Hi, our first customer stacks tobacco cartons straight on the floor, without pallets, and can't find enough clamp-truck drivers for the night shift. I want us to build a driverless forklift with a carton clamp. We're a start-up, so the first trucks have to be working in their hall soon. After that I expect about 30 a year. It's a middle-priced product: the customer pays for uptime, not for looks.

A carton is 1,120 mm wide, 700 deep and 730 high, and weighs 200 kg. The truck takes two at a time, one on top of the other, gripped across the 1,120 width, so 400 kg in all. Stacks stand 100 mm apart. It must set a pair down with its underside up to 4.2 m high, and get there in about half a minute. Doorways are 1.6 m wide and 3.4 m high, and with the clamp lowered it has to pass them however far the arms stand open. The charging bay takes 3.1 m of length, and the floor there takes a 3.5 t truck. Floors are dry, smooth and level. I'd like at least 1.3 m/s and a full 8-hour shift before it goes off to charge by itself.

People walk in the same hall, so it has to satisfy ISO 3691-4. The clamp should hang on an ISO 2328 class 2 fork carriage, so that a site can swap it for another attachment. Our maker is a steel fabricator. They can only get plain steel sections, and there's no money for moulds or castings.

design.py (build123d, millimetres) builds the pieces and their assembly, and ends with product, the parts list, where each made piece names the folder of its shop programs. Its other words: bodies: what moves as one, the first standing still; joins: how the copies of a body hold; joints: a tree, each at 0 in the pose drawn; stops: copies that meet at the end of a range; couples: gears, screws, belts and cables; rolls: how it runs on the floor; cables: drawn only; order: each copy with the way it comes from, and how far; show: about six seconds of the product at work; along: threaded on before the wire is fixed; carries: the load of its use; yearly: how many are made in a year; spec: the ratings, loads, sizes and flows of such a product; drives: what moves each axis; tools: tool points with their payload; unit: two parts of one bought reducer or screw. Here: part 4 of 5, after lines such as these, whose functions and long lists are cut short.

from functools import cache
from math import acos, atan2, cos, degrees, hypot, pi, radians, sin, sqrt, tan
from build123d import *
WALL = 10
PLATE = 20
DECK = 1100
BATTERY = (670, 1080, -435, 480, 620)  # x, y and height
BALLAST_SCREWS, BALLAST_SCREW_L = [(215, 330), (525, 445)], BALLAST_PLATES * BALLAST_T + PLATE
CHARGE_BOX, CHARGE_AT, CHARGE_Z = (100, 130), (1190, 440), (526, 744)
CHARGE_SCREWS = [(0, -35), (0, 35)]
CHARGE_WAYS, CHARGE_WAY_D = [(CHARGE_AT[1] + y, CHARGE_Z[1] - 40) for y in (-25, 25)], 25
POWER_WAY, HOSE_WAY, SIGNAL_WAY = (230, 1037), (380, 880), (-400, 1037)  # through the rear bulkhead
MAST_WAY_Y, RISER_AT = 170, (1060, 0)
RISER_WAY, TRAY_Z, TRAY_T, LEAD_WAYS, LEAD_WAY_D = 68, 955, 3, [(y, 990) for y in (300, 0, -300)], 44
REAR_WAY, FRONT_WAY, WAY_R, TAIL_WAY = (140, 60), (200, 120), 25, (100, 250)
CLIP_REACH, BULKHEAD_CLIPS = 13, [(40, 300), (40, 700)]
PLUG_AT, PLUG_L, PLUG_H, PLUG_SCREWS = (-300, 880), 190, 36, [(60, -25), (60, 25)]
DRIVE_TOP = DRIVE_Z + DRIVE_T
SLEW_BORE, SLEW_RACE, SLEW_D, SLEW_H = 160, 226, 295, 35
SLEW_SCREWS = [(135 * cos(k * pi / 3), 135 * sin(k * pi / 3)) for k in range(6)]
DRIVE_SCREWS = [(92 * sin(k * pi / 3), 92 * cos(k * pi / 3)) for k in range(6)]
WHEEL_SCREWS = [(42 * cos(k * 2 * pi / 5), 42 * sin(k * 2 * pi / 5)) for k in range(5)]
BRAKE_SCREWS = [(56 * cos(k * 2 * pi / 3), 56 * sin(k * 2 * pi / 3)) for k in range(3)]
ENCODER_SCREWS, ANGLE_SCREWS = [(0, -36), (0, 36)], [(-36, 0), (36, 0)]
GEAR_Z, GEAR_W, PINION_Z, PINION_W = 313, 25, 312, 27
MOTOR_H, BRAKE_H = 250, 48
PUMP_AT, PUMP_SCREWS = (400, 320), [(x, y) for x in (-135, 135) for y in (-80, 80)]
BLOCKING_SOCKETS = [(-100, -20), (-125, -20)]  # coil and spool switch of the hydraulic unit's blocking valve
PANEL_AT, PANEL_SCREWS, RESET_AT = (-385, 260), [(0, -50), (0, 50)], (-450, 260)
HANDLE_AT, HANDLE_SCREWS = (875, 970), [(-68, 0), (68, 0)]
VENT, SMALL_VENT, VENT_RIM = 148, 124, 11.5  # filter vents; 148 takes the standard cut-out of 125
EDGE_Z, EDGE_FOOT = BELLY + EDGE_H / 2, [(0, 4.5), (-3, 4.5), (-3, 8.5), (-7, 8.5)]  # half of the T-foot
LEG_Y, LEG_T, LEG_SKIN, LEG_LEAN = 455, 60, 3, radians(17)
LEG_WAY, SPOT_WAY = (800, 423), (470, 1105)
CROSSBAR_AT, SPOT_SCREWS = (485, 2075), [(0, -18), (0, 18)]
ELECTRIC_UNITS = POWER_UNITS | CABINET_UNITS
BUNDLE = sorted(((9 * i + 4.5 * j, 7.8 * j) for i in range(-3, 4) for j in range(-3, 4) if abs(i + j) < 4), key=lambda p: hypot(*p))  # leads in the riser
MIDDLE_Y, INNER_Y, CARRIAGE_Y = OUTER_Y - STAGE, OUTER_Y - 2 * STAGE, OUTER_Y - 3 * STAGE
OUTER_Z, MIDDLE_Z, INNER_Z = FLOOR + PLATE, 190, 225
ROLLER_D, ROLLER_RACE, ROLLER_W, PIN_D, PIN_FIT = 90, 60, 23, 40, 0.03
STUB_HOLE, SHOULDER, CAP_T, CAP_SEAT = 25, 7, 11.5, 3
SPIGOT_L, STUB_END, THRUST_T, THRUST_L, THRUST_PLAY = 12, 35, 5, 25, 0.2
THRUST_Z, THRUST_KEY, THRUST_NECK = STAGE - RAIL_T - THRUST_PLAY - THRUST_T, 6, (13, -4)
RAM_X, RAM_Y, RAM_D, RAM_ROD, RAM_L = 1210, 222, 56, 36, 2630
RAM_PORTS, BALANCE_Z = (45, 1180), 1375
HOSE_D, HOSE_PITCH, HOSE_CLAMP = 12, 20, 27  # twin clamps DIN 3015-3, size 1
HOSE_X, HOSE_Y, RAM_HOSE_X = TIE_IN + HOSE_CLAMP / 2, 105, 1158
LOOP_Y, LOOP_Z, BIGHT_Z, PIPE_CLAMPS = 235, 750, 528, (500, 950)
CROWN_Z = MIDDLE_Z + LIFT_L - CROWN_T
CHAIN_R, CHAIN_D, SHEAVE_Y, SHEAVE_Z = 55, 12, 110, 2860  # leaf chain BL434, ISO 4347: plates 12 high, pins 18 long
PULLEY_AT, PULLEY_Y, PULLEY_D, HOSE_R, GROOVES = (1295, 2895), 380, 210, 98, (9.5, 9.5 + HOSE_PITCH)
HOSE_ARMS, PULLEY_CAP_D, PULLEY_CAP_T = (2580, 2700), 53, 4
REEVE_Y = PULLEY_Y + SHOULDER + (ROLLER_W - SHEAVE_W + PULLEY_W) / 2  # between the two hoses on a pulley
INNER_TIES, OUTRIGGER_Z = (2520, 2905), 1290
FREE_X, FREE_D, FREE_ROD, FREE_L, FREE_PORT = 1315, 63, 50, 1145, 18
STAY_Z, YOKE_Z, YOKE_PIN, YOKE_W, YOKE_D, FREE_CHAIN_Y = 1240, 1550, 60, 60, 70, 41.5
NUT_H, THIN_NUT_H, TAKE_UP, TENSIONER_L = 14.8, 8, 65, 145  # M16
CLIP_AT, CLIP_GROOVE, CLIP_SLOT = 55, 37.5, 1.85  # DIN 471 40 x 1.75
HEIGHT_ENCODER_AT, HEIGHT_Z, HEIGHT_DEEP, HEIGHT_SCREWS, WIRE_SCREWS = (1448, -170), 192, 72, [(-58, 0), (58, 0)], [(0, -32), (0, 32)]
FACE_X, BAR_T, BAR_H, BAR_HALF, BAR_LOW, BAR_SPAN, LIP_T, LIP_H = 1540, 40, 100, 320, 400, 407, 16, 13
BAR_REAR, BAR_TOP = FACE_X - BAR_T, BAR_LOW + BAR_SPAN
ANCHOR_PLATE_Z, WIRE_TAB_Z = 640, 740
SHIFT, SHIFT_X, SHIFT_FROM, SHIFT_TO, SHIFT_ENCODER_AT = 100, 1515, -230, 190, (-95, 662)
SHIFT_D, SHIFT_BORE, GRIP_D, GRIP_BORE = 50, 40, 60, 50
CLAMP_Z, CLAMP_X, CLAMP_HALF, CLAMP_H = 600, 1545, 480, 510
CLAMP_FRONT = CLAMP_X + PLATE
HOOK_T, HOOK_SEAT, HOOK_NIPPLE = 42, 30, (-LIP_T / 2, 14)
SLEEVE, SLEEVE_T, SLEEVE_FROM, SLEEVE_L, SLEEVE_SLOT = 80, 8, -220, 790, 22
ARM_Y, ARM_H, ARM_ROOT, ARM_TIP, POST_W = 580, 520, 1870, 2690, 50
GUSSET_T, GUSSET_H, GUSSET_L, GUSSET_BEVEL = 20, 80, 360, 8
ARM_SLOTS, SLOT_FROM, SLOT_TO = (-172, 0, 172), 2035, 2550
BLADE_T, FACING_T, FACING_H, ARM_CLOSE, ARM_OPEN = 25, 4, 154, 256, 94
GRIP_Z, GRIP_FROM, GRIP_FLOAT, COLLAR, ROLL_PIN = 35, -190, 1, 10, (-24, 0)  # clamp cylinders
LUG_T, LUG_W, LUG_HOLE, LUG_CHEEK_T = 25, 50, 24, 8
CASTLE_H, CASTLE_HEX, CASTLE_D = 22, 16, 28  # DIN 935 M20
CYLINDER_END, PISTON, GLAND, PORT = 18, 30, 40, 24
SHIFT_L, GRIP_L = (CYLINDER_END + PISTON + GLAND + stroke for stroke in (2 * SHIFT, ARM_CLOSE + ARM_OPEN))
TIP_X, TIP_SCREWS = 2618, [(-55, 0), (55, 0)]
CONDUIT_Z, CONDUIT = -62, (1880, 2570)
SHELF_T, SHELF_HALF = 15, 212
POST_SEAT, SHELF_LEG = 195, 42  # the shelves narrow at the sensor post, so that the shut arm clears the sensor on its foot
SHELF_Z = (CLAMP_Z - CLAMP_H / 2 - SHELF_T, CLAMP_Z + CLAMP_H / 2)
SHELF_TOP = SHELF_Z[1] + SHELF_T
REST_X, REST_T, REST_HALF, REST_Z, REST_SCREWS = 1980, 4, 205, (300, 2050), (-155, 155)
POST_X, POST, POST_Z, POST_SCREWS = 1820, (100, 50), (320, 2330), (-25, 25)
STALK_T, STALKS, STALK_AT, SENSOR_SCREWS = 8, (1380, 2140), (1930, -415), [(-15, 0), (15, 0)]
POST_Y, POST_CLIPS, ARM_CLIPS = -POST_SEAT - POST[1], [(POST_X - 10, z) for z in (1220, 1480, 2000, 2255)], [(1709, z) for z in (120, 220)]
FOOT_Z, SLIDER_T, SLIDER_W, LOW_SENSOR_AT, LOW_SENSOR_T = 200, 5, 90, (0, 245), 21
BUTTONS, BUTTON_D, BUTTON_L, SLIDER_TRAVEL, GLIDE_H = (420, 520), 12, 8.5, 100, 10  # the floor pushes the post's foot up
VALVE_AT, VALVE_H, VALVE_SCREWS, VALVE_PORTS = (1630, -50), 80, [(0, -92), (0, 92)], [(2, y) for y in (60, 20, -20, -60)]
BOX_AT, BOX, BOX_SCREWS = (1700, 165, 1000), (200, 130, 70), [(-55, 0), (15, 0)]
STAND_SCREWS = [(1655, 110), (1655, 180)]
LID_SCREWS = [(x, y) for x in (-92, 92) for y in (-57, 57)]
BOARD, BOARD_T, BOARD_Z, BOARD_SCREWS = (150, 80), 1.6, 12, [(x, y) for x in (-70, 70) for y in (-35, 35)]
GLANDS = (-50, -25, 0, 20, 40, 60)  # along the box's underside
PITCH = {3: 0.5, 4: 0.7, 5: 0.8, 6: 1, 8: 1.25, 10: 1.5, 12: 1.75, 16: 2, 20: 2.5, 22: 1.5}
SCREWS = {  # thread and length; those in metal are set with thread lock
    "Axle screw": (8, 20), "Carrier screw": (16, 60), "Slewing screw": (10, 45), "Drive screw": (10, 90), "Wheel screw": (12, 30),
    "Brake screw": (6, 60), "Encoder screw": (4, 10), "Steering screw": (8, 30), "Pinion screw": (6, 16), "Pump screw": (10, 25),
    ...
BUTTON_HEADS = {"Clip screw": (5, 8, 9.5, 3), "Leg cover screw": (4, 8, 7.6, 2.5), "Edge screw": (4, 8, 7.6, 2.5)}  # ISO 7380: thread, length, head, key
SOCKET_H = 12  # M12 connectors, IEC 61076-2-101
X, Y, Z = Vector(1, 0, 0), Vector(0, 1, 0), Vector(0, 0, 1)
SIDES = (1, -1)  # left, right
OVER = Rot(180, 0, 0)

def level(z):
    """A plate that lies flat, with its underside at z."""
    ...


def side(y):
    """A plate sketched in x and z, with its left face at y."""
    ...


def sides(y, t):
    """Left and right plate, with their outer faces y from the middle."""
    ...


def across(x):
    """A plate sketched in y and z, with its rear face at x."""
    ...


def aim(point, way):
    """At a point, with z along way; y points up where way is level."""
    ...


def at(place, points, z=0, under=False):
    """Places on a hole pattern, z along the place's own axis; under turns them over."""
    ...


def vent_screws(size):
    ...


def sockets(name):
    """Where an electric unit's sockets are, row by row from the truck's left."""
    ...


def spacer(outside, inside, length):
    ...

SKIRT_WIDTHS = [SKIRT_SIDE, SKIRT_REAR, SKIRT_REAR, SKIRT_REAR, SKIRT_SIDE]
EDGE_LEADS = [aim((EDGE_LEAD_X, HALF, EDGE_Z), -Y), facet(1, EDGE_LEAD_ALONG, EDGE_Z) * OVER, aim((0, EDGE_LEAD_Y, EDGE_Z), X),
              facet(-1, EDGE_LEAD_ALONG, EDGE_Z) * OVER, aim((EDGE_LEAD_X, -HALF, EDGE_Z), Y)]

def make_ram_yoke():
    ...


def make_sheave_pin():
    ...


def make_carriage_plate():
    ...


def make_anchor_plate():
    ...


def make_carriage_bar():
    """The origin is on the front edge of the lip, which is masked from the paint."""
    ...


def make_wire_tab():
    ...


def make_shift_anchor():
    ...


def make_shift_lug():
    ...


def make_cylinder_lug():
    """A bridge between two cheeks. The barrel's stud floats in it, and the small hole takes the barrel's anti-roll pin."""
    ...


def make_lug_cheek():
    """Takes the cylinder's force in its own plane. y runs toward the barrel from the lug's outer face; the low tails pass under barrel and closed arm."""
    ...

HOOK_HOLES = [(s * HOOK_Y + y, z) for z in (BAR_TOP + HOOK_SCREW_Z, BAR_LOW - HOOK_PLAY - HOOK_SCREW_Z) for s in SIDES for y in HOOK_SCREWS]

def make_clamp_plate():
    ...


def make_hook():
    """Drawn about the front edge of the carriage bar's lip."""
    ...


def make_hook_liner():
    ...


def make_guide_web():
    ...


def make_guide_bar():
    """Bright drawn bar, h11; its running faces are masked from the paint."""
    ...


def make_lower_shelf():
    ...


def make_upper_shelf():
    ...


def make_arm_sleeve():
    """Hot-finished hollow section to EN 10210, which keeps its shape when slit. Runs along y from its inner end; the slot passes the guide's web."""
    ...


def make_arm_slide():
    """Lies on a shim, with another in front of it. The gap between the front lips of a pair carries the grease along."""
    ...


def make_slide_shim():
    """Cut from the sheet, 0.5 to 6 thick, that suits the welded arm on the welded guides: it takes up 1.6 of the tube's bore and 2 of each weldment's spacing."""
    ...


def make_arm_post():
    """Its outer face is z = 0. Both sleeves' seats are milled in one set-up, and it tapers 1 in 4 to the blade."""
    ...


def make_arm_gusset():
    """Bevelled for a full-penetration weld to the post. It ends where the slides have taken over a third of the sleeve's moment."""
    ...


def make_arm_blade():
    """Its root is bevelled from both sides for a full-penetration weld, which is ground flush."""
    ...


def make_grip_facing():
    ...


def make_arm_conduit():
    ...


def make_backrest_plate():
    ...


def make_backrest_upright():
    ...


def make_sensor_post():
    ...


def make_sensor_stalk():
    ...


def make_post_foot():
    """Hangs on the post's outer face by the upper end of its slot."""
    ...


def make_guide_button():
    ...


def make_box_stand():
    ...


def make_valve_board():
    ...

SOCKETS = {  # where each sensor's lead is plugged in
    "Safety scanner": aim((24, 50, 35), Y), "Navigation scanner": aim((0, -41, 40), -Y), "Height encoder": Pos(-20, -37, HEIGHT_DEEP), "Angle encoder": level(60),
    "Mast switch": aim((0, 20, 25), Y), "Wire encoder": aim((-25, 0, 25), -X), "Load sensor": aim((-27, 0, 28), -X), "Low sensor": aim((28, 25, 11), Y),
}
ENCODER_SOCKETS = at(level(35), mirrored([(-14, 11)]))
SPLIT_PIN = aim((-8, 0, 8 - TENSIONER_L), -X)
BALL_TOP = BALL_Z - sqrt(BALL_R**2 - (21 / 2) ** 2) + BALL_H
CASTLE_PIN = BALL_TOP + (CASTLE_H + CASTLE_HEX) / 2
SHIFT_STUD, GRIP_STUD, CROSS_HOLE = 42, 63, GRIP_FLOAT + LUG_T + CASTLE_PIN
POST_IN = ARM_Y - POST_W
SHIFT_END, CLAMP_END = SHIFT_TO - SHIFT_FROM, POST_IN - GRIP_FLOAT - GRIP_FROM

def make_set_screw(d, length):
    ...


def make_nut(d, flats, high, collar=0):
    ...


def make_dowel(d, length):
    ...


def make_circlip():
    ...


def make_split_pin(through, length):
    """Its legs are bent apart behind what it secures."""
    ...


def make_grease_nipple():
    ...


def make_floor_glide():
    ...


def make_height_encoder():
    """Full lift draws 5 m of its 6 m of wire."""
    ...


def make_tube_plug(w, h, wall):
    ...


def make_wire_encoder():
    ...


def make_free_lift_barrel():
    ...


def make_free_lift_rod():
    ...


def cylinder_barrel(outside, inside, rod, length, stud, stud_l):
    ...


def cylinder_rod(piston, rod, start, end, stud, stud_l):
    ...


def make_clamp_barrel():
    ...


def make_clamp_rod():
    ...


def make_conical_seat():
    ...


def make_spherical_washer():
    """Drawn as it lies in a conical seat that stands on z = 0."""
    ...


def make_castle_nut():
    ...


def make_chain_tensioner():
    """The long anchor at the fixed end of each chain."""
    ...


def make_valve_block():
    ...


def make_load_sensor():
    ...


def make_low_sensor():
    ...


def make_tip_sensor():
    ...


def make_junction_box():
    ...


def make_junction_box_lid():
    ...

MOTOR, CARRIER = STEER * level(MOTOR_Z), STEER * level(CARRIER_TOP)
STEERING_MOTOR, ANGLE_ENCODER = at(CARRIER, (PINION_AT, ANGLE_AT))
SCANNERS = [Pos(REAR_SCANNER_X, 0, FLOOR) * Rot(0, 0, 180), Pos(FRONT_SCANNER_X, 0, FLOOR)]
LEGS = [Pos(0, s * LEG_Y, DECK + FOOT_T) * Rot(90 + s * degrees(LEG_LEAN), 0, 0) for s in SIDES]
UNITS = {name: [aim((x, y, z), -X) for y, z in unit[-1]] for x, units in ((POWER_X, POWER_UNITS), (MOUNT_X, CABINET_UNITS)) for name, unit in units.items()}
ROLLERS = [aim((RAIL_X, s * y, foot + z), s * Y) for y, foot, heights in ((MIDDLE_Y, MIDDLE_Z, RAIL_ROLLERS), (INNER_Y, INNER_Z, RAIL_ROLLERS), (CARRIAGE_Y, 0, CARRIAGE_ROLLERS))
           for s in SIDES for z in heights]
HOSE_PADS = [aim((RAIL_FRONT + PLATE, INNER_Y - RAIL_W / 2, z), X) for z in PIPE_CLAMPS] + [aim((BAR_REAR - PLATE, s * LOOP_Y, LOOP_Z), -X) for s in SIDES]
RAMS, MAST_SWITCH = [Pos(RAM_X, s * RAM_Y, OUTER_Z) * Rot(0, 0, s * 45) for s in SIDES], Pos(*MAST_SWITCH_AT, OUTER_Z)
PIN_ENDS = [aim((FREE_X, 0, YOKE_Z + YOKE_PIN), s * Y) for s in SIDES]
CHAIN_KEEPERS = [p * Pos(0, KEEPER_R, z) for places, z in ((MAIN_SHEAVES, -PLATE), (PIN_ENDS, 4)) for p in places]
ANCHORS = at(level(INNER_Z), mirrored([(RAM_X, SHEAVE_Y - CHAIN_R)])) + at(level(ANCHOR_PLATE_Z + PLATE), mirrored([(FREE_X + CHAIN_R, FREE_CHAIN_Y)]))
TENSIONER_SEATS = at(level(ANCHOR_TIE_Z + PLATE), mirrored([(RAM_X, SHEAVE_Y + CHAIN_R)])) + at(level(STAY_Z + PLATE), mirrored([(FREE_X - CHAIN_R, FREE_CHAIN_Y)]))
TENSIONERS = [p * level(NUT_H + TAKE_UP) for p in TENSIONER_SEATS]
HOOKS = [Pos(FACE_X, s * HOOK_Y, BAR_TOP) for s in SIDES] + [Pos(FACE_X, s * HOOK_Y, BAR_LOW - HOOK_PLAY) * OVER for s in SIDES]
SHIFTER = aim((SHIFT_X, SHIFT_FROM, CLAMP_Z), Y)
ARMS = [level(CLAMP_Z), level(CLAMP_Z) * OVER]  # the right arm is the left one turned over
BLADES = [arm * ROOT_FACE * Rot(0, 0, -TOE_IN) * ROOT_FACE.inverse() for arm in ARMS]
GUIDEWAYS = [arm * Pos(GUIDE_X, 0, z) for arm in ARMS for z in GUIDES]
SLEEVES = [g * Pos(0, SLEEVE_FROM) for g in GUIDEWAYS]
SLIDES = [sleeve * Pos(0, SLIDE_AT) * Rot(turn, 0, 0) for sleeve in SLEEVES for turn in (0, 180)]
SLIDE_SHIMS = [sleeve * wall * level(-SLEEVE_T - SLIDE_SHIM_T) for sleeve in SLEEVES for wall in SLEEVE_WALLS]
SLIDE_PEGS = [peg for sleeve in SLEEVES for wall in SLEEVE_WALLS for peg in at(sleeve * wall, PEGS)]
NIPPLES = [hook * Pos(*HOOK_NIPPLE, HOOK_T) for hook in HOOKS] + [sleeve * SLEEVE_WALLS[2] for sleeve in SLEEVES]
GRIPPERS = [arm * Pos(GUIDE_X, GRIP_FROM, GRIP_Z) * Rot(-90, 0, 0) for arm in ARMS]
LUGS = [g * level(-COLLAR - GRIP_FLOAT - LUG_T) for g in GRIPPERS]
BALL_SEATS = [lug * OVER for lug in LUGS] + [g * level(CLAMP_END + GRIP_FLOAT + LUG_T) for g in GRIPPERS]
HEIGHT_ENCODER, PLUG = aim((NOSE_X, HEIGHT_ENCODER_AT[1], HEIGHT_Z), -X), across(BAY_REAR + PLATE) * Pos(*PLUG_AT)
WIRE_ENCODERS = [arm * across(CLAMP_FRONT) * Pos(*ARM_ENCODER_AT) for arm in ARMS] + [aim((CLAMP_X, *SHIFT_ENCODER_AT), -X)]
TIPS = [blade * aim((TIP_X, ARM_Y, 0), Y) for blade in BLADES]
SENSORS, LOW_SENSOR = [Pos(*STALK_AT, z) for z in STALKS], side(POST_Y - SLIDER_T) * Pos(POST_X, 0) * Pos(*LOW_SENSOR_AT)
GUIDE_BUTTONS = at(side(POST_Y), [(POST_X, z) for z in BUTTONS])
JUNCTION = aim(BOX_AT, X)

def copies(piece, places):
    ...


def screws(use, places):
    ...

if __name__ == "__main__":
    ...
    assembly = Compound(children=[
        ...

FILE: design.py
        *copies(make_nut(16, 24, NUT_H, 4.8), [p * level(-PLATE) * OVER for p in ANCHORS]),  # Anchor nut
        *copies(make_chain_tensioner(), TENSIONERS),  # Chain tensioner
        *copies(make_nut(16, 24, NUT_H), TENSIONER_SEATS + [p * level(-PLATE) * OVER for p in TENSIONER_SEATS]),  # Adjusting nut
        *copies(make_nut(16, 24, THIN_NUT_H), [p * level(-PLATE - NUT_H) * OVER for p in TENSIONER_SEATS]),  # Lock nut
        *copies(make_split_pin(16, 25), [p * SPLIT_PIN for p in TENSIONERS]),  # Split pin
        *copies(make_dowel(10, 50), CHAIN_KEEPERS),  # Chain keeper
        Pos(FREE_X, 0, INNER_Z) * make_free_lift_barrel(),  # Free lift barrel-1
        Pos(FREE_X, 0, INNER_Z) * make_free_lift_rod(),  # Free lift rod-1
        Pos(FREE_X, 0, YOKE_Z) * make_ram_yoke(),  # Ram yoke-1
        PIN_ENDS[0] * make_sheave_pin(),  # Sheave pin-1
        aim((FREE_X + (PIN_D - PIN_FIT) / 2 + 12, 0, YOKE_Z + YOKE_PIN), X) * make_set_screw(8, 12),  # Set screw-1
        *copies(spacer(60, PIN_D + 0.2, 2), [p * level(CLIP_AT - 2) for p in PIN_ENDS]),  # Thrust washer
        *copies(make_circlip(), [p * level(z + 0.05) for places, z in ((ROLLERS, SHOULDER + ROLLER_W), (PIN_ENDS, CLIP_AT)) for p in places]),  # Circlip

        *copies(make_carriage_plate(), sides(CARRIAGE_Y, PLATE)),  # Carriage plate
        level(ANCHOR_PLATE_Z) * make_anchor_plate(),  # Anchor plate-1
        *copies(make_carriage_bar(), [Pos(FACE_X, 0, BAR_TOP), Pos(FACE_X, 0, BAR_LOW) * OVER]),  # Carriage bar
        side(SHIFT_FROM) * Pos(SHIFT_X, CLAMP_Z) * make_shift_anchor(),  # Shift anchor-1
        Pos(*HEIGHT_ENCODER_AT, WIRE_TAB_Z) * make_wire_tab(),  # Wire tab-1
        SHIFTER * cylinder_barrel(SHIFT_D, SHIFT_BORE, 20, SHIFT_L, 16, SHIFT_STUD),  # Shift barrel-1
        SHIFTER * cylinder_rod(SHIFT_BORE, 20, CYLINDER_END + SHIFT, SHIFT_END, 16, SHIFT_STUD),  # Shift rod-1
        *copies(make_nut(16, 24, NUT_H, 4.8), [SHIFTER * level(-PLATE) * OVER, SHIFTER * level(SHIFT_TO - SHIFT_FROM + PLATE)]),  # Shift nut

        across(CLAMP_X) * Pos(0, CLAMP_Z) * make_clamp_plate(),  # Clamp plate-1
        side(SHIFT_TO + PLATE) * Pos(SHIFT_X, CLAMP_Z) * make_shift_lug(),  # Shift lug-1
        *copies(make_hook(), HOOKS),  # Hook
        *copies(make_hook_liner(), HOOKS),  # Hook liner
        *copies(make_dowel(8, 40), [h * Pos(-LIP_T / 2, 0, 1) for h in HOOKS]),  # Liner peg
        *screws("Hook screw", at(across(CLAMP_X - HOOK_SEAT), HOOK_HOLES, under=True)),  # Hook screw
        *copies(make_grease_nipple(), NIPPLES),  # Grease nipple
        *copies(make_guide_web(), GUIDEWAYS),  # Guide web
        *copies(make_guide_bar(), GUIDEWAYS),  # Guide bar
        *copies(make_cylinder_lug(), LUGS),  # Cylinder lug
        *copies(make_lug_cheek(), [lug * p for lug in LUGS for p in sides(LUG_W / 2 + LUG_CHEEK_T, LUG_CHEEK_T)]),  # Lug cheek
        *copies(make_clamp_barrel(), GRIPPERS),  # Clamp barrel
        *copies(make_clamp_rod(), GRIPPERS),  # Clamp rod
        *copies(make_conical_seat(), BALL_SEATS),  # Conical seat
        *copies(make_spherical_washer(), BALL_SEATS),  # Spherical washer
        *copies(make_castle_nut(), [p * level(BALL_TOP) for p in BALL_SEATS]),  # Cylinder nut
        *copies(make_split_pin(CASTLE_D, 40), [p * aim((CASTLE_D / 2, 0, CASTLE_PIN), X) for p in BALL_SEATS]),  # Cylinder split pin
        *copies(make_arm_sleeve(), SLEEVES),  # Arm sleeve
        *copies(make_slide_shim(), SLIDE_SHIMS),  # Slide shim
        *copies(make_arm_slide(), SLIDES),  # Arm slide
        *copies(make_set_screw(8, 16), SLIDE_PEGS),  # Slide peg
        *copies(make_arm_gusset(), [g * Pos(SLEEVE / 2, POST_IN, -GUSSET_T / 2) for g in GUIDEWAYS]),  # Arm gusset
        *copies(make_arm_post(), [arm * side(ARM_Y) for arm in ARMS]),  # Arm post
        *copies(make_arm_blade(), [blade * side(ARM_Y) for blade in BLADES]),  # Arm blade
        *copies(make_grip_facing(), [blade * side(ARM_Y - BLADE_T) * Pos(0, z) for blade in BLADES for z in ARM_SLOTS]),  # Grip facing
        *copies(make_arm_conduit(), [blade * aim((CONDUIT[0], ARM_Y + 6, CONDUIT_Z), X) for blade in BLADES]),  # Arm conduit
        *copies(make_tip_sensor(), TIPS),  # Tip sensor
        *screws("Tip screw", [p for t in TIPS for p in at(t, TIP_SCREWS, 22)]),  # Tip screw
        *copies(make_wire_encoder(), WIRE_ENCODERS),  # Wire encoder
        HEIGHT_ENCODER * make_height_encoder(),  # Height encoder-1
        *screws("Wire encoder screw", at(HEIGHT_ENCODER, HEIGHT_SCREWS, 4) + [p for e in WIRE_ENCODERS for p in at(e, WIRE_SCREWS, 4)]),  # Wire encoder screw
        level(SHELF_Z[0]) * make_lower_shelf(),  # Lower shelf-1
        level(SHELF_Z[1]) * make_upper_shelf(),  # Upper shelf-1
        across(REST_X) * make_backrest_plate(),  # Backrest plate-1
        *copies(make_backrest_upright(), [Pos(REST_X - 20, s * (REST_HALF - 15), REST_Z[0] + 25) for s in SIDES]),  # Backrest upright
        *screws("Backrest screw", [aim((REST_X + REST_T, y, z + SHELF_T / 2), X) for z in SHELF_Z for y in REST_SCREWS]),  # Backrest screw
        Pos(POST_X, -POST_SEAT - POST[1] / 2, POST_Z[0]) * make_sensor_post(),  # Sensor post-1
        *screws("Post screw", [aim((POST_X + x, -POST_SEAT - 4, z + SHELF_T / 2), -Y) for z in SHELF_Z for x in POST_SCREWS]),  # Post screw
        Pos(POST_X, -POST_SEAT - POST[1] / 2, POST_Z[1]) * make_tube_plug(*POST, 4),  # Post plug-1
        *copies(make_tube_plug(40, 30, 3), [Pos(REST_X - 20, s * (REST_HALF - 15), REST_Z[1] - 25) for s in SIDES]),  # Upright plug
        *copies(make_sensor_stalk(), SENSORS),  # Sensor stalk
        Pos(POST_X, POST_Y) * make_post_foot(),  # Post foot-1
        *copies(make_guide_button(), GUIDE_BUTTONS),  # Guide button
        *screws("Button screw", [p * level(BUTTON_L) for p in GUIDE_BUTTONS]),  # Button screw
        Pos(POST_X, POST_Y + POST[1] / 2, FOOT_Z) * make_floor_glide(),  # Floor glide-1
        LOW_SENSOR * make_low_sensor(),  # Low sensor-1
        *screws("Low sensor screw", at(LOW_SENSOR, SENSOR_SCREWS, LOW_SENSOR_T)),  # Low sensor screw
        *copies(make_load_sensor(), [p * level(STALK_T) for p in SENSORS]),  # Load sensor
        *screws("Sensor screw", [p for s in SENSORS for p in at(s, SENSOR_SCREWS, under=True)]),  # Sensor screw
        Pos(*VALVE_AT, SHELF_TOP) * make_valve_block(),  # Valve block-1
        *screws("Valve screw", at(Pos(*VALVE_AT, SHELF_TOP), VALVE_SCREWS, 12)),  # Valve screw
        Location() * make_box_stand(),  # Box stand-1
        *screws("Stand screw", at(level(SHELF_TOP + 4), STAND_SCREWS)),  # Stand screw
        JUNCTION * make_junction_box(),  # Junction box-1
        *screws("Box screw", at(JUNCTION, BOX_SCREWS, -4, True)),  # Box screw
        JUNCTION * level(BOARD_Z) * make_valve_board(),  # Valve board-1
        *screws("Board screw", at(JUNCTION, BOARD_SCREWS, BOARD_Z + BOARD_T)),  # Board screw
        JUNCTION * level(BOX[2]) * make_junction_box_lid(),  # Junction box lid-1
        *screws("Lid screw", at(JUNCTION, LID_SCREWS, BOX[2] + 20)),  # Lid screw
    ])


# Bill of materials

YELLOW, GREY, BLACK = "#f2dc0c paint", "#33363c paint", "black plastic"
S235, S355, DC01, C45, ALUMINIUM, ACETAL = "mild steel S235", "structural steel S355", "steel DC01", "steel C45", "aluminium 6063-T6", "acetal (POM)"
MADE = [
    (S235, YELLOW, "Floor plate, Left wall, Right wall, Rear bulkhead, Front bulkhead, Deck, Drive plate, Axle plate, Wheel guard, Cheek, Nose plate, Nose sill, Battery rail, Hood ledge, "
                   "Lock lug, Charge box, Charge box cap, Scanner shelf, Tail bracket, Door rail, Door boss, Tower foot, Leg outer skin, Leg inner skin, Leg rear strip, Left leg strip, "
                   "Right leg strip, Leg cover, Tower crossbar, Tower cap, Cable tray, Carrier pad, Corner stay, Door hook"),
    (DC01, YELLOW, "Rear cover, Tail strip, Rear brow, Hood, Rear door, Battery door"),
    (DC01, GREY, "Cabinet shell, Cabinet floor, Cabinet roof, Cabinet door"),
    (S235, GREY, "Cable riser, Ballast plate, Arm conduit, Backrest plate, Backrest upright, Sensor post, Sensor stalk, Post foot, Box stand, Wire tab, Cabinet hook, Hose pad"),
    (S235, "blackened steel", "Axle keeper, Bracket shim, Slide shim"),
    (S355, GREY, "Mast base, Outer rail, Bracket tie, Mast tie, Anchor tie, Mast bracket, Lift rail, Middle foot, Mast crown, Sheave beam, Pulley bracket, Inner foot, Inner tie, Cylinder stay, "
                 "Hose outrigger, Hose arm, Roller stub, Ram yoke, Carriage plate, Anchor plate, Carriage bar, Shift anchor, Clamp plate, Shift lug, Hook, Guide web, Guide bar, Cylinder lug, "
                 "Lug cheek, Arm sleeve, Arm gusset, Arm post, Arm blade, Lower shelf, Upper shelf, Wheel hub, Drive rim, Drive carrier, Head bar, Sheave stub"),
    (S355, YELLOW, "Steering stop"),
    (C45, "blackened steel", "Wheel axle, Wheel spacer, Bearing spacer, Steering gear, Steering pinion, Chain sheave, Sheave pin"),
    (S235, GREY, "Left skirt, Left corner skirt, Rear skirt, Right corner skirt, Right skirt"),
    ("aluminium 6061-T6", "aluminium", "Power plate, Cabinet plate"),
    ("phosphor bronze", "bronze", "Thrust cap, Thrust screw, Guide button"),
    (ACETAL, "white plastic", "Hose pulley, Pulley cap"),
    (ACETAL, BLACK, "Hook liner, Arm slide"),
    ("rubber NR", "black rubber", "Grip facing"),
    ("FR4", "green plastic", "Valve board"),
    (S355, GREY, "Bracket rib, Outer flange, Lift flange"),
]


def female(d, points, z0, z1):
    return [{"male": False, "d": d, "pitch": PITCH[d], "from": [x, y, z0], "to": [x, y, z1]} for x, y in points]


def male(d, z0, z1):
    return [{"male": True, "d": d, "pitch": PITCH[d], "from": [0, 0, z0], "to": [0, 0, z1]}]


def fine(threads):
    return [thread | {"pitch": 1.5} for thread in threads]


def bought(name, material, finish, grams, threads=()):
    return {"bought": name, "material": material, "finish": finish, "grams": grams, "threads": list(threads)}


CENTRE, STEM = [(0, 0)], male(22, -13, 0)
WHEEL_BEARING = "ball bearing 6208-2RS, 40 x 80 x 18"
SLEWING = "bolted crossed roller bearing 160 x 295 x 35, sealed, static 173 kN"
GEARBOX = "helical-bevel wheel gearbox 26:1, oil bath, taper roller bearings, lip seals"
TRACTION = "AC traction motor 48 V 2.5 kW, 3000 rpm, 8 N m"
BRAKE = "spring-applied brake 20 N m, 24 V, bore 20, 128 x 48"
STEERING = "servo gear motor 48 V 400 W, planetary gearbox 50:1, 50 N m, absolute encoder"
ANGLE = "absolute multiturn safety encoder, two channels, 24 V, M12 plug, on a bearing flange with keyed shaft 20"
MAST_ROLLER = "mast roller bearing 40 x 90 x 23, sealed"
EDGE = "safety edge 25 x 30 with T-foot, EN ISO 13856-2, 15 of overtravel, four-wire lead with M12 plug, mitred"
LIFT = "single-acting hydraulic cylinder, ram 36 x 1500, 180 bar, with hose-burst valve"
FREE_LIFT = "single-acting hydraulic cylinder, ram 50 x 890, 180 bar, with hose-burst valve"
SHIFTING = "hydraulic cylinder 40/20 x 200, stud ends, 180 bar"
CLAMPING = "hydraulic cylinder 50/25 x 350, cross-drilled stud ends with rolled threads, anti-roll pin, 180 bar"
PIECES = {
    **{name: {"folder": name.lower().replace(" ", "_"), "material": material, "finish": finish} for material, finish, names in MADE for name in names.split(", ")},
    **{use: {"bought": f"ISO4762 M{d}x{length}", "finish": "blackened steel"} for use, (d, length) in SCREWS.items()},
    **{use: {"bought": f"ISO7380 M{d}x{length}"} for use, (d, length, *_) in BUTTON_HEADS.items()},
    "Set screw": {"bought": "ISO4026 M8x12"},
    "Ballast screw": {"bought": f"ISO4017 M20x{BALLAST_SCREW_L}"},
    "Lock screw": {"bought": "ISO4026 M16x16"},
    "Chain keeper": {"bought": "ISO2338 10x50"},
    "Mast dowel": {"bought": "ISO2338 12x36"},
    "Adjusting nut": {"bought": "ISO4032 M16"},
    "Lock nut": {"bought": "ISO4035 M16"},
    "Liner peg": {"bought": "ISO2338 8x40"},
    "Anchor nut": {"bought": "ISO7040 M16"},
    "Shift nut": {"bought": "ISO7040 M16"},
    "Slide peg": {"bought": "ISO4026 M8x16"},
    "Door pin": {"bought": "ISO2338 6x24"},
    "Clinch nut": bought("self-clinching nut M8 for a 10.5 hole", "steel", "zinc steel", 4, female(8, CENTRE, -1.4, 5.5)),
    "Fixing ring": bought("fixing ring M22 x 1.5 for panel devices", "pa6", BLACK, 4, female(22, CENTRE, 0, 6)),
    "Circlip": bought("shaft circlip DIN 471 40 x 1.75, groove 37.5 x 1.85", "spring steel", "blackened steel", 6) | {"flexible": True},
    "Pinion washer": bought("large washer 6.4 x 25 x 2", "steel", "zinc steel", 7),
    "Cover washer": bought("large washer ISO 7093, 8.4 x 24 x 2", "steel", "blackened steel", 6),
    "Thrust washer": bought("thrust washer 40 x 60 x 2, self-lubricating", "bronze", "bronze", 27),
    "Split pin": bought("split pin ISO 1234, 4 x 25", "steel", "zinc steel", 3) | {"set": True},
    "Cylinder split pin": bought("split pin ISO 1234, 4 x 40", "steel", "zinc steel", 4) | {"set": True},
    "Cylinder nut": bought("castle nut DIN 935 M20 x 1.5, class 10", "steel", "zinc steel", 70, fine(female(20, CENTRE, 0, CASTLE_HEX))),
    "Spherical washer": bought("spherical washer DIN 6319 C 21, hardened", "steel", "blackened steel", 23),
    "Conical seat": bought("conical seat washer DIN 6319 D 23.2, hardened", "steel", "blackened steel", 31),
    "Grease nipple": bought("grease nipple M6, DIN 71412 A, straight", "steel", "zinc steel", 3, male(6, 0, -5.5)),
    "Cable clip": bought("lined P-clip DIN 3016, 10 x 12, for M5", "steel", "zinc steel", 7),
    "Lead clip": bought("lined P-clip DIN 3016, 6 x 12, for M5", "steel", "zinc steel", 6),
    "Door magnet": bought("pot magnet 20 x 23 with stud M6, 40 N", "steel", "zinc steel", 55, male(6, 0, -WALL)),
    "Floor glide": bought("screw-in glide 36 x 10, stud M6", "HDPE", BLACK, 12, male(6, 0, 8)),
    "Side safety edge": bought(f"{EDGE}, 1470 long", "rubber EPDM", "black rubber", 780),
    "Corner safety edge": bought(f"{EDGE}, 360 long", "rubber EPDM", "black rubber", 190),
    "Rear safety edge": bought(f"{EDGE}, 445 long", "rubber EPDM", "black rubber", 240),
    "Side edge rail": bought("mounting rail 25 x 16 for the safety edge, mitred, 1440 long", ALUMINIUM, "aluminium", 920),
    "Corner edge rail": bought("mounting rail 25 x 16 for the safety edge, mitred, 335 long", ALUMINIUM, "aluminium", 210),
    "Rear edge rail": bought("mounting rail 25 x 16 for the safety edge, mitred, 435 long", ALUMINIUM, "aluminium", 280),
    "Spacer sleeve": bought("spacer sleeve 10.5 x 22 x 10", "steel", "zinc steel", 23),
    "Grommet": bought("rubber grommet for a 68 hole", "rubber EPDM", "black rubber", 12),
    "Entry plate": bought("snap-in cable entry plate for a 68 hole, 37 membranes with strain relief", "rubber EPDM", "black rubber", 55),
    "Charge grommet": bought("rubber lead-through grommet for a 25 hole", "rubber EPDM", "black rubber", 5),
    "Head grommet": bought("rubber grommet for a 20 hole", "rubber EPDM", "black rubber", 3),
    "Lamp grommet": bought("rubber grommet for a 20 hole in 3 sheet", "rubber EPDM", "black rubber", 2),
    "Scanner grommet": bought("rubber lead-through grommet for a 30 hole", "rubber EPDM", "black rubber", 9),
    "Deck grommet": bought("rubber grommet for a 44 hole", "rubber EPDM", "black rubber", 8),
    "Rear bulkhead grommet": bought("rubber edge channel for 20 plate, 360 long", "rubber EPDM", "black rubber", 33),
    "Front bulkhead grommet": bought("rubber edge channel for 10 plate, 600 long", "rubber EPDM", "black rubber", 34),
    "Hose clamp": bought("twin hose clamp DIN 3015-3 size 1, 2 x 12, with cover plate", "PP", BLACK, 35),
    "Cable gland": bought("cable gland M20 x 1.5 for 7 to 13", "brass", "nickel", 35, fine(male(20, -9, 0))),
    "Gland nut": bought("gland locknut M20 x 1.5", "brass", "nickel", 6, fine(female(20, CENTRE, 0, 4))),
    "Post plug": bought("ribbed tube plug 100 x 50", "LDPE", BLACK, 28),
    "Upright plug": bought("ribbed tube plug 40 x 30", "LDPE", BLACK, 8),
    "Sheave bush": bought("wrapped composite bush 40 x 44 x 20", "bronze", "bronze", 40),
    "Tyre": bought("polyurethane press-on tyre 250/100-170 on a steel band, 2000 kg", "polyurethane", "#8a5a2b plastic", 4800),
    "Wheel bearing outer ring": bought(WHEEL_BEARING, "bearing steel", "steel", 240),
    "Wheel bearing inner ring": bought(WHEEL_BEARING, "bearing steel", "steel", 130),
    "Mast roller": bought(MAST_ROLLER, "bearing steel", "steel", 590),
    "Mast roller inner ring": bought(MAST_ROLLER, "bearing steel", "steel", 260),
    "Slewing outer ring": bought(SLEWING, "bearing steel", "steel", 6700, female(10, SLEW_SCREWS, SLEW_H, 0)),
    "Slewing inner ring": bought(SLEWING, "bearing steel", "steel", 4700),
    "Gearbox case": bought(GEARBOX, "cast iron", "black paint", 19000, female(10, DRIVE_SCREWS, GEAR_Z, GEAR_Z - 16.5)),
    "Gearbox input": bought(GEARBOX, "steel", "steel", 380),
    "Gearbox layshaft": bought(GEARBOX, "steel", "steel", 750),
    "Gearbox output": bought(GEARBOX, "steel", "steel", 5500, female(12, WHEEL_SCREWS, 0, -17.5)),
    "Traction stator": bought(TRACTION, "steel", "black paint", 17000, female(6, BRAKE_SCREWS, MOTOR_H, MOTOR_H - 16)),
    "Traction rotor": bought(TRACTION, "steel", "steel", 8000),
    "Brake magnet": bought(BRAKE, "steel", "zinc steel", 2700, female(4, ENCODER_SCREWS, BRAKE_H, BRAKE_H - 10)),
    "Brake disc": bought(BRAKE, "steel", "steel", 400),
    "Motor encoder": bought("magnetic safety encoder, two safe channels and a drive output, 24 V, two M12 plugs", "aluminium", "aluminium", 200),
    "Steering motor": bought(STEERING, "steel", "black paint", 5200),
    "Steering shaft": bought(STEERING, "steel", "steel", 370, female(6, CENTRE, 0.5, 18)),
    "Angle encoder": bought(ANGLE, "aluminium", "aluminium", 750),
    "Angle encoder shaft": bought(ANGLE, "steel", "steel", 370, female(6, CENTRE, 0.5, 18)),
    "Hydraulic unit": bought("hydraulic power unit 48 V 3 kW, 12 L/min, 150 bar, 12 L tank, filter, seat valves, monitored blocking valve in the lowering line", "steel", "grey paint", 56000),
    "Battery": bought("lithium traction battery 48 V 300 Ah in a steel tray, with pull eye, BMS protection, thermistors and CAN", "steel", "dark grey paint", 400000),
    "Motor controller": bought("AC motor controller 48 V 200 A, key input, CAN, safe torque off, valve outputs with a supply terminal of their own", "aluminium", BLACK, 1900),
    "Steering controller": bought("servo controller 48 V 30 A, key input, CAN, safe torque off", "aluminium", BLACK, 700),
    "Fuse holder": bought("fuse holder 48 V 350 A with fuses 200 A, 125 A and 25 A", "pa6", BLACK, 650),
    "Main contactor": bought("main contactor 48 V 350 A with mirror contact, coil 24 V", "pa6", BLACK, 1300),
    "Socket block": bought("passive distribution block, nine M12 sockets and a trunk socket", "pa6", "yellow plastic", 280),
    "Fuse block": bought("distribution block 48 V 350 A with branch fuses", "pa6", "grey plastic", 500),
    "Key relay": bought("relay and fuse box 48 V 30 A with off-delay and inrush limiter, fuses 15 A, 5 A and four of 2 A", "pa6", BLACK, 380),
    "Precharge unit": bought("precharge module 48 V: force-guided relay 24 V, resistor 15 ohm 50 W, voltage monitor", "aluminium", "aluminium", 260),
    "Distributor": bought("24 V distributor 20 A with eight electronic fuses, 1 to 8 A", "pa6", "grey plastic", 450),
    "Valve relay": bought("safety relay 24 V, two paths of 6 A, each through two force-guided contacts, with feedback contact", "pa6", "yellow plastic", 300),
    "Terminal block": bought("plug-in terminal block 60 V 10 A, six sockets", "pa6", "grey plastic", 160),
    "Converter": bought("DC converter 48 V to 24 V 500 W", "aluminium", "aluminium", 1100),
    "Navigation computer": bought("fanless navigation computer 24 V 40 W", "aluminium", "aluminium", 3200),
    "Safety controller": bought("safety controller 24 V with input, output and safe motion modules, plug-in terminals", "pa6", "yellow plastic", 1900),
    "Radio": bought("WLAN client 24 V with antenna socket", "aluminium", "grey paint", 450),
    "Antenna": bought("WLAN puck antenna, M22 stem", "ASA", BLACK, 120, STEM),
    "Safety scanner": bought("safety laser scanner 275 degrees, 24 V, M12 plug", "aluminium", BLACK, 670),
    "Navigation scanner": bought("navigation laser scanner 360 degrees, 24 V, M12 plug", "aluminium", "#b9bcc6 paint", 900),
    "Spot lamp": bought("blue LED spot lamp 24 V 6 W", "aluminium", "#1c2440 plastic", 350, female(6, SPOT_SCREWS, 0, 14)),
    "Indicator lamp": bought("amber LED indicator lamp 24 V, 22 mm stem", "PC", "#f6b94a plastic", 90, STEM),
    "Status lamp": bought("green LED status lamp 24 V, 22 mm stem", "PC", "#35d06a plastic", 50, STEM),
    "Marker lamp": bought("red LED marker lamp 24 V, M12 stem", "PC", "#a01414 plastic", 25, male(12, -20, 0)),
    "Reflector": bought("self-adhesive red reflector 50 x 35", "acrylic", "#a01414 plastic", 9),
    "Emergency stop button": bought("emergency stop button 22 mm, 40 mm head, twist release, 2 NC, one-piece", "pa6", "red plastic", 55, STEM),
    "Reset button": bought("push button 22 mm, 1 NO", "pa6", BLACK, 25, STEM),
    "Key switch": bought("key switch 22 mm, 2 NO", "pa6", "#59657a plastic", 45, STEM),
    "Control panel": bought("display and keypad 24 V, CAN", "ABS", BLACK, 130, female(4, PANEL_SCREWS, 0, 9)),
    "Door handle": bought("recessed pull 150 x 44", "pa6", BLACK, 50, female(4, HANDLE_SCREWS, 0, 9)),
    "Outlet filter": bought("outlet filter 148 x 148", "ABS", "#45434a plastic", 170, female(4, vent_screws(VENT), 0, 9)),
    "Filter fan": bought("filter fan 148 x 148, 24 V 6 W", "ABS", "#45434a plastic", 480, female(4, vent_screws(VENT), 0, 9)),
    "Rear vent": bought("outlet filter 124 x 124", "ABS", "#45434a plastic", 110, female(4, vent_screws(SMALL_VENT), 0, 9)),
    "Charging contact": bought("charging contact block, two poles, 48 V 100 A, with isolating relay", "pa6", BLACK, 1800, female(6, CHARGE_SCREWS, 0, -16)),
    "Battery plug": bought("battery connector DIN 43589, 320 A, plug and socket with handle", "pa6", BLACK, 1100),
    "Height encoder": bought("absolute draw-wire safety encoder 6 m, two channels, M12 plug", "aluminium", BLACK, 1000),
    "Mast switch": bought("inductive safety switch 40 x 40, range 4 to 15, two channels, M12 plug", "pa6", "yellow plastic", 220),

    "Wire encoder": bought("absolute draw-wire encoder 0.6 m, 0 to 10 V, M12 plug", "aluminium", BLACK, 280),
    "Lift barrel": bought(LIFT, "steel", GREY, 19000),
    "Lift rod": bought(LIFT, "steel, hard chromed", "chrome", 15000, female(16, CENTRE, CROWN_Z - OUTER_Z, CROWN_Z - OUTER_Z - 28)),
    "Free lift barrel": bought(FREE_LIFT, "steel", GREY, 10800, female(16, CENTRE, 0, 32)),
    "Free lift rod": bought(FREE_LIFT, "steel, hard chromed", "chrome", 16600, male(16, YOKE_Z - INNER_Z, YOKE_Z - INNER_Z + 20)),
    "Shift barrel": bought(SHIFTING, "steel", GREY, 2200, male(16, -10, -SHIFT_STUD)),
    "Shift rod": bought(SHIFTING, "steel, hard chromed", "chrome", 1050, male(16, SHIFT_END + 10, SHIFT_END + SHIFT_STUD)),
    "Clamp barrel": bought(CLAMPING, "steel", GREY, 4200, fine(male(20, -COLLAR - LUG_T, -COLLAR - GRIP_STUD))),
    "Clamp rod": bought(CLAMPING, "steel, hard chromed", "chrome", 2400, fine(male(20, CLAMP_END + LUG_T, CLAMP_END + GRIP_STUD))),
    "Chain anchor": bought("leaf chain anchor bolt M16 for BL434, with pin", "steel", "blackened steel", 240, male(16, -5, -42)),
    "Chain tensioner": bought("adjustable leaf chain anchor bolt M16 x 145 for BL434, with pin", "steel", "blackened steel", 400, male(16, -5, -TENSIONER_L)),
    "Valve block": bought("clamp valve block 24 V: directional, proportional and pilot check valves, flow divider, three pressure sensors", "steel", "black paint", 7500),
    "Load sensor": bought("laser distance sensor 24 V, M12 plug", "ABS", BLACK, 130, female(4, SENSOR_SCREWS, 0, 10)),
    "Low sensor": bought("laser distance sensor 24 V in a flat housing, M12 plug", "ABS", BLACK, 100),
    "Tip sensor": bought("optical load sensor 24 V in an impact housing", "aluminium", YELLOW, 600),
    "Junction box": bought("die-cast enclosure 200 x 130 x 90 with cable glands, base", "aluminium", "#c9ced6 paint", 750,
                           female(4, LID_SCREWS, BOX[2], BOX[2] - 14) + female(3, BOARD_SCREWS, BOARD_Z, 4) + female(5, BOX_SCREWS, 0, 7)),
    "Junction box lid": bought("die-cast enclosure 200 x 130 x 90, lid with gasket", "aluminium", "#c9ced6 paint", 310),
}
PIECES["Roller stub"]["threads"], PIECES["Thrust screw"]["threads"] = female(16, CENTRE, STUB_END, -SPIGOT_L), male(16, THRUST_NECK[1], -THRUST_L)


# Chains, hoses and cables

def route(d, finish, *way, radius=None):
    """A cable along straight runs with rounded corners. way: points, and the name of the body that carries those after it."""
    points, body = [], "chassis"
    for item in way:
        if isinstance(item, str):
            body = item
        else:
            points.append((body, Vector(item)))
    heads = [(b - a).normalized() for (_, a), (_, b) in zip(points, points[1:])]
    marks = [(*points[0], heads[0])]
    for (body, corner), a, b in zip(points[1:], heads, heads[1:]):
        back = (radius or 3.5 * d) * tan(radians(a.get_angle(b)) / 2)
        marks += [(body, corner - a * back, a), (body, corner + b * back, b)]
    marks.append((*points[-1], heads[-1]))
    marks = [m for m, last in zip(marks, [None, *marks]) if last is None or (m[1] - last[1]).length > 0.5]
    return {"d": d, "finish": finish, "through": [[body, list(p), list(head)] for body, p, head in marks]}


def lead(place, x=0, y=0, z=0, out=30):
    """A terminal on a unit, and a point straight out from it."""
    return [(place * Pos(x, y, z + k * out)).position for k in (0, 1)]


def chained(*routes):
    """One cable of several stretches, each with its own bends."""
    return routes[0] | {"through": [mark for stretch in routes for mark in stretch["through"]]}


def half_turn(d, first, a, middle, z, last, b):
    """From a on the body first, round half a circle whose centre lies at z on the body middle, to b on the body last."""
    radius = hypot(b[0] - a[0], b[1] - a[1]) / 2
    far = z + (radius if z > a[2] else -radius)
    return route(d, RUBBER, first, a, middle, (*a[:2], far), (*b[:2], far), last, b, radius=radius)


def plugged(place, name, out=50):
    """A sensor's socket, and the far end of its plug."""
    return lead(place * SOCKETS[name], z=SOCKET_H - 7, out=out)


def terminal(name, k, x, copy=0):
    """Socket k of an electric unit, and the point straight behind it at x."""
    plug = (UNITS[name][copy] * Pos(*sockets(name)[k], ELECTRIC_UNITS[name][2] - 10)).position
    return [plug, Vector(x, plug.Y, plug.Z)]


def link(d, finish, x, start, end):
    """Between two sockets, each given as unit, socket and copy; it runs across at x."""
    return route(d, finish, *terminal(*start[:2], x, *start[2:]), *terminal(*end[:2], x, *end[2:])[::-1])


def in_leg(s, u, v, depth=LEG_T / 2):
    return (LEGS[s < 0] * Pos(u, v, s * depth)).position


def main_chain(s):
    fixed, moving = (lead(ends[s < 0], z=45)[0] for ends in (TENSIONERS, ANCHORS))
    return half_turn(CHAIN_D, "chassis", tuple(fixed), "middle mast", SHEAVE_Z, "inner mast", tuple(moving)) | {"finish": "blackened steel"}


def free_chain(s):
    fixed, moving = (lead(ends[2 + (s < 0)], z=45)[0] for ends in (TENSIONERS, ANCHORS))
    return half_turn(CHAIN_D, "inner mast", tuple(fixed), "free ram", YOKE_Z + YOKE_PIN, "carriage", tuple(moving)) | {"finish": "blackened steel"}


def to_mast(port, y, end=HOSE_X):
    """From a port of the hydraulic unit, over the battery, to the back of the mast."""
    x, y0, z = PUMP_AT[0] + 90, PUMP_AT[1] + 25 * port, HOSE_WAY[1] + 7 * port
    y1 = HOSE_WAY[0] + 22 * port
    return [(x, y0, DRIVE_TOP + 295), (x + 80, y0, DRIVE_TOP + 295), (x + 80, y1, z), (930 + 20 * port, y1, z), (1010 + 20 * port, y, z + 7 * port), (end, y, z + 7 * port)]


def ram_port(s, k):
    """The lower or upper port of a main ram, and the point in line with it at RAM_HOSE_X."""
    port = (RAMS[s < 0] * Pos(-RAM_D / 2, 0, RAM_PORTS[k])).position
    return [port, Vector(RAM_HOSE_X, s * (RAM_Y - RAM_X + RAM_HOSE_X), port.Z)]


def under_pulley(s, groove):
    return PULLEY_AT[0] + HOSE_R, s * (REEVE_Y + (groove - 0.5) * HOSE_PITCH)


def over_pulley(s, groove, start):
    """Up the back of the mast, over a hose pulley and down to the outrigger; this length stays the same at any lift."""
    rear, (front, y) = PULLEY_AT[0] - HOSE_R, under_pulley(s, groove)
    return chained(route(HOSE_D, RUBBER, *start, (rear, y, HOSE_ARMS[0] - 50 - 15 * groove), (rear, y, HOSE_ARMS[1])),
                   half_turn(HOSE_D, "chassis", (rear, y, HOSE_ARMS[1] + 40), "middle mast", PULLEY_AT[1], "inner mast", (front, y, OUTRIGGER_Z + SHELF_T)))


def up_mast(port, s, groove):
    y = s * (HOSE_Y + (groove - 0.5) * HOSE_PITCH)
    return over_pulley(s, groove, [*to_mast(port, y), (HOSE_X, y, 2390), (RAM_HOSE_X, y + s * 30, 2455 - 12 * groove), (RAM_HOSE_X, y + s * 200, 2490 - 14 * groove)])


def free_lift_pipe():
    """From the outrigger down the inner rail, and under the lowered carriage to the ram's foot."""
    (x, y), down = under_pulley(1, 0), lead(HOSE_PADS[0], HOSE_PITCH / 2, 0, HOSE_CLAMP / 2)[0]
    high, low = OUTRIGGER_Z - 60, INNER_Z + FREE_PORT
    return route(HOSE_D, STEEL, "inner mast", (x, y, OUTRIGGER_Z + SHELF_T), (x, y, high), (down.X, down.Y, high), (down.X, down.Y, low), (down.X, 0, low), (FREE_X + FREE_D / 2, 0, low))


def arch(d, start, z, end):
    """From the carriage over to the clamp, with room for the side shift."""
    bow = half_turn(d, "carriage", start, "clamp", z, "clamp", end)
    del bow["through"][1]  # it bends freely from the clamp to the crown
    return bow


def to_clamp(s, groove, z, end):
    """A loop from the outrigger to the clamp on the carriage, whose bight rises half as far as the carriage, as the free ram does; then an arch."""
    rise = BAR_REAR - PLATE - HOSE_CLAMP / 2, s * (LOOP_Y - (groove - 0.5) * HOSE_PITCH)
    return chained(half_turn(HOSE_D, "inner mast", (*under_pulley(s, groove), OUTRIGGER_Z), "free ram", BIGHT_Z, "carriage", (*rise, LOOP_Z - 15)), arch(HOSE_D, (*rise, LOOP_Z + 15), z, end))


def valve_port(k):
    return VALVE_AT[0] + VALVE_PORTS[k][0], VALVE_AT[1] + VALVE_PORTS[k][1], SHELF_TOP + VALVE_H + 15


def from_plug(s):
    """The plus or minus lead from the battery plug, through the rear bulkhead."""
    start, y = lead(PLUG, PLUG_L / 2, -s * 20, PLUG_H / 2)[0], POWER_WAY[0] + s * 15
    return [start, start + 80 * Y, (760, y, start.Z), (760, y, POWER_WAY[1]), (590, y, POWER_WAY[1])]


def from_contact(k, off=0):
    """From the charging contact through grommet k, and up past the tray's corner."""
    y, z = CHARGE_WAYS[k]
    return [(CHARGE_AT[0] - 30, y + off, z), (BATTERY[1] + 12, y + off, z), (BATTERY[1] + 12, y + off, ON_TRAY + 20)]


def charge_lead(k):
    y = POWER_WAY[0] + 35 + 16 * k
    return [*from_contact(k, 3), (950 - 20 * k, CHARGE_WAYS[k][0] - 30, ON_TRAY + 20), (850, y + 10, ON_TRAY + 45), (760, y, POWER_WAY[1]), (560 - 20 * k, y, POWER_WAY[1])]


def through_bulkhead(k, x):
    """Place k in the rear bulkhead's window, from x under the hood and down onto the tray."""
    y, z = SIGNAL_WAY[0] + 48 - 16 * (k % 7), SIGNAL_WAY[1] + 16 * (k // 7 - 1)
    return [(x, y, z), (690 + 7 * k, y, z), (730 + 12 * k, -260, ON_TRAY)]


def from_unit(name, number, copy, k, x, *via):
    """From a socket on the power plate up to place k in the window."""
    plug, window_way = terminal(name, number, x, copy), through_bulkhead(k, x)
    return [*plug, *[(x, y, z) for y, z in via], *window_way]


def from_drive(start, k):
    """From the top of the steered drive, with a length that takes the twist."""
    return ["steered drive", start, (start.X, start.Y, 790), "chassis", (start.X - 20, start.Y - 50, 900), (start.X + 40, start.Y - 280, 1000), *through_bulkhead(k, start.X + 60)]


def from_blocking_valve(k):
    plug, _ = lead(Pos(*PUMP_AT, DRIVE_TOP + 330), *BLOCKING_SOCKETS[k], SOCKET_H - 7)
    return [plug, (plug.X, plug.Y, 1065), *through_bulkhead(18 + k, plug.X)]


def edge_lead(k):
    """From a safety edge through its skirt and the drive plate to the socket block; those on the left pass in front of the drive."""
    left, step = k < 3, 5 * (k % 3)
    x, y = TAIL_WAY[0] + (5 - step if left else step - 5), TAIL_WAY[1] * (1 if left else -1)
    way = [(x + 60, 200 - step, DRIVE_TOP + 3), (500 - step, 200 - step, DRIVE_TOP + 3), (500 - step, -240, DRIVE_TOP + 3)] if left else [(x + 90, -360 + step, DRIVE_TOP + 3), (470, -360 + step, DRIVE_TOP + 3)]
    return route(4, SIGNAL, *lead(EDGE_LEADS[k], z=7 - SKIRT_WIDTHS[k], out=SKIRT_WIDTHS[k] + 30), (x, y, EDGE_Z), (x, y, DRIVE_TOP + 25), *way, *terminal("Socket block", k, 540)[::-1])


def door_lead(place, k):
    """From a button on the rear door, along its lower rail, to the socket block."""
    start, x, z = lead(place, z=-40, out=-40), 160 + 7 * k, 660 + 7 * k
    return route(5, SIGNAL, *start, *[(x, 400, z)] * (place.position.Y > 0), (x, -390 + 12 * k, z), *terminal("Socket block", 7 - k, 480)[::-1])


def up_bulkhead(clip, off, d, y):
    """Through the clips on the front bulkhead and its middle grommet."""
    loop, top = lead(clip, off - CLIP_REACH, 0, d / 2 + 2)[0], LEAD_WAYS[1][1] + 8
    return [(loop.X, loop.Y, 85), (loop.X, loop.Y, 800), (loop.X, y, 900), (loop.X, y, top), (1105, y, top)]


def down_leg(s, k):
    x = LEG_WAY[0] - 12 + 8 * k
    return [in_leg(s, x, 45, 26), (x, s * LEG_WAY[1], DECK + 10), (x, s * LEG_WAY[1], ON_TRAY + 20 + 8 * k), (920 + 8 * k, s * 240, ON_TRAY)]


def from_lamp(s, point, depth, k):
    return [in_leg(s, point[0] - 10, point[1], depth), in_leg(s, point[0] - 35, point[1], depth), *down_leg(s, k)]


def to_cabinet(k):
    """Lead k of the bundle that rises from the tray, to the next free socket of its unit."""
    d, finish, unit, way = CABINET_LEADS[k]
    x, y = RISER_AT[0] + BUNDLE[k][0], RISER_AT[1] + BUNDLE[k][1]
    number = sum(other[2] == unit for other in CABINET_LEADS[:k])
    plug, front = terminal(unit, number, {SAFETY: 970 - 10 * (number // 15), FUSES: 953, COMPUTER: 945, "Radio": 945}.get(unit, 930))
    z = 1730 + 2 * BUNDLE[k][0]
    return route(d, finish, *way, (x, y, ON_TRAY + 30 + 2 * k), (x, y, z), (front.X, front.Y, z + 30), front, plug)


def from_box(k, drop):
    return ["clamp", *[(JUNCTION * Pos(GLANDS[k], y, 22)).position for y in (5 - BOARD[1] / 2, -BOX[1] / 2 - drop)]]


def grip_hose(arm, z, x, y):
    port = (GRIPPERS[arm] * Pos(GRIP_D / 2 + 8, 0, z)).position
    return route(10, RUBBER, "clamp", port, (x, port.Y, port.Z), (x, y, 830), (x, y, 915), (VALVE_AT[0] + 45, y, 915))


def shift_hose(z, k):
    port = (SHIFTER * Pos(SHIFT_D / 2 + 8, 0, z)).position
    rise = port.X - 37, port.Y
    return chained(route(10, RUBBER, "carriage", port, (*rise, port.Z), (*rise, LOOP_Z)), arch(10, (*rise, BAR_TOP), ARCH_Z, valve_port(k)))


def encoder_lead(k):
    """Between the clamp cylinders and up to the valve block."""
    y, (plug, _) = (30, -30, 0)[k], plugged(WIRE_ENCODERS[k], "Wire encoder")
    x, end = CLAMP_FRONT + 25, VALVE_AT[1] + y / 3
    return route(4, RUBBER, "clamp", plug, *[(plug.X, y, plug.Z)] * (k == 2), (x, y, plug.Z), (x, y, CLAMP_Z), (1800, y, CLAMP_Z), (1800, end, 935), (VALVE_AT[0] + 45, end, 935))


def tip_lead(arm):
    s, x = SIDES[arm], ARM_CLIPS[0][0] + CLIP_REACH
    way = [(ARMS, x, CONDUIT_Z), (ARMS, ARM_ROOT, CONDUIT_Z), (BLADES, TIP_X - 25, CONDUIT_Z), (BLADES, TIP_X - 25, -45)]
    on_blade = [(places[arm] * Pos(along, ARM_Y + 5, z)).position for places, along, z in way]
    return route(4, RUBBER, *from_box(5 - arm, 30 + 8 * arm), (x, s * 330, 900), f"{('left', 'right')[arm]} arm", (x - 70, s * 480, 1130), (x, s * (ARM_Y + 5), 900), *on_blade)


def sensor_lead(k):
    """Over the upper shelf and round the post; then up through its clips to a stalk, or down in a slack bow to its foot."""
    z, x, y = 892 - 6 * k, POST_CLIPS[0][0] - CLIP_REACH + 2 - 4 * k, POST_Y - 7
    start = [*from_box(1 + k, 55 - 6 * k), (1874, 100 - 8 * k, z), (1874, y, z)]
    if k == 2:
        plug, _ = plugged(LOW_SENSOR, "Low sensor")
        return route(4, RUBBER, *start, (1900, y, 800), "sensor slide", (1930, plug.Y, 600), (plug.X, plug.Y, 480), plug)
    plug, back = plugged(SENSORS[k] * level(STALK_T), "Load sensor")
    return route(4, RUBBER, *start, (x, y, z + 150), (x, y, (plug.Z, POST_Z[1] - 20)[k]), back, plug)


RUBBER, RED, ORANGE, SIGNAL, STEEL = "black rubber", "red plastic", "orange plastic", "dark grey plastic", "zinc steel"
SAFETY, COMPUTER, DRIVER, SERVO, CONTACTOR = "Safety controller", "Navigation computer", "Motor controller", "Steering controller", "Main contactor"
KEYED, PRECHARGE, FUSES, RELAY, TERMINALS = "Key relay", "Precharge unit", "Distributor", "Valve relay", "Terminal block"
ON_TRAY, ARCH_Z = TRAY_Z + TRAY_T + 4, 1010
ENCODER_PLUGS = [lead(MOTOR * level(MOTOR_H + BRAKE_H) * p, z=SOCKET_H - 7)[0] for p in ENCODER_SOCKETS]

# Hoses are thermoplastic, SAE 100R7, 190 bar, good for bends of 35; those that flex keep 80 or more.
# 48 V rail, isolated from the frame: battery, 300 Ah, 155 A rated and 265 A for seconds, on two 50 mm2 leads through the 320 A plug. Plus goes to the fuse holder, minus to the fuse block.
#   Fuse 200 A: the two contactors in series, then the fuse block and from it the three drive controllers.
#   Fuse 125 A: charging contact, 100 A on 25 mm2, with its own return to the fuse block. Its poles are dead until the safety controller closes its relay, at the dock and at the BMS's request.
#   Fuse 25 A: control feed, 4 mm2, to the key relay, whose minus comes from the fuse block. The key switch closes the relay (2 A fuse); with the key off, nothing draws current.
#     Behind it: the converter (15 A), the key input of each drive controller (2 A), and the precharge unit (5 A), which bridges the contactors through 15 ohms.
#     At a start or reset the safety controller switches it on: 3.2 A charge the DC links, 25 mF, to 95 % in 1.2 s. Only then do the contactors close, on 120 A at most.
#   Traction motor (110 A peak): motor controller 1, 3 x 16 mm2 with a loop for steering; the encoder's drive output goes to the same controller.
#   Pump motor (120 A peak): motor controller 2, 3 x 16 mm2; the unit's seat valves hang on that controller's outputs, which the valve relay supplies.
#   Steering motor (25 A peak) with its absolute encoder: steering controller, one hybrid cable.
# 24 V rail: converter, 20 A, on 2.5 mm2 to the distributor; 15 A are drawn at most. Each branch has its own cores and an electronic fuse at their start:
#   safety controller with scanners, lamps, brake and contactor coils 8 A (1.5 mm2); computer 4 A, clamp coils 5 A, lift valves 4 A (1 mm2); clamp logic and sensors 2 A, radio and each fan 1 A (0.5 mm2).
#   The mast cable starts at the terminal block, with a pair each for the clamp's coils, its logic and CAN.
#   Safety controller, inputs on two channels each: four stop buttons, reset button, key switch, both safety scanners, the five safety edges, motor encoder (speed and direction),
#     angle encoder on the steering gear, height encoder and mast switch. The edges and the rear door's buttons come through the socket block.
#   Its safe outputs, each on its own lead: both contactors, precharge unit and valve relay (all read back), safe torque off of the three drive controllers, and the brake (1.3 A).
#     Every stop gives safe torque off and brake, and drops the valve relay; a stop button or an edge drops contactors and precharge as well.
#     The valve relay feeds every valve coil. Without it the clamp keeps its grip, and both the lowering valves and the blocking valve in series with them spring shut; that valve's switch is read back.
#   It switches the scanners' fields with speed and angle. It holds the truck to 0.3 m/s unless the mast is down and the clamp at travelling height (a broken draw-wire reads below that).
#   No scanner sees the flanks, so it limits their sideways speed u by the drive wheel's speed v: with 0.1 s of response and 0.9 m/s2 of laden braking they sweep u x (0.1 + v / 1.8), and this
#     stays under 14 of the edges' 15 of overtravel. u is 0.09 m/s when turning on the spot, 0.05 at 0.3 m/s, 0.035 at 0.5, 0.02 at 1 and 0.014 at 1.5.
#   Navigation scanner, BMS, control panel, radio and the CAN of drives and clamp: navigation computer. Lamps: safety controller. Both fans: distributor.
#   Tip and load sensors: valve board. Clamp valve coils, pressure sensors, and the encoders of arms and side shift: valve board, by one 14-core cable from the valve block.
CABINET_LEADS = [
    # From under the hood: 24 V, socket block, CAN, safe torque off, contactors, motor encoder, brake, angle encoder, rear scanner, panel, antenna
    (8, RED, FUSES, from_unit("Converter", 1, 0, 5, 500, (-432, 850))),
    (8, SIGNAL, SAFETY, from_unit("Socket block", 9, 0, 6, 545, (-448, 680))),
    (6, SIGNAL, COMPUTER, from_unit(SERVO, 5, 0, 2, 555)),
    (5, SIGNAL, SAFETY, from_unit(SERVO, 4, 0, 1, 555)),
    (5, SIGNAL, SAFETY, from_unit(DRIVER, 3, 0, 0, 540, (-130, 1005))),
    (5, SIGNAL, SAFETY, from_unit(DRIVER, 3, 1, 7, 540, (70, 1020))),
    (5, SIGNAL, SAFETY, from_unit(CONTACTOR, 1, 0, 3, 540, (90, 635), (-245, 635), (-245, 810), (-400, 840))),
    (5, SIGNAL, SAFETY, from_unit(CONTACTOR, 1, 1, 4, 540, (-110, 628), (-252, 628), (-252, 803), (-416, 833))),
    (6, SIGNAL, SAFETY, from_drive(ENCODER_PLUGS[0], 8)),
    (5, SIGNAL, SAFETY, from_drive(lead(MOTOR, -45, 0, MOTOR_H + BRAKE_H)[0], 9)),
    (6, SIGNAL, SAFETY, [*plugged(ANGLE_ENCODER, "Angle encoder"), (390, -416, 800), *through_bulkhead(11, 390)]),
    (6, SIGNAL, SAFETY, [*plugged(SCANNERS[0], "Safety scanner", 70), *[(TAIL_WAY[0] + 6, -TAIL_WAY[1], z) for z in (85, 450)], (370, -448, 620), *through_bulkhead(13, 370)]),
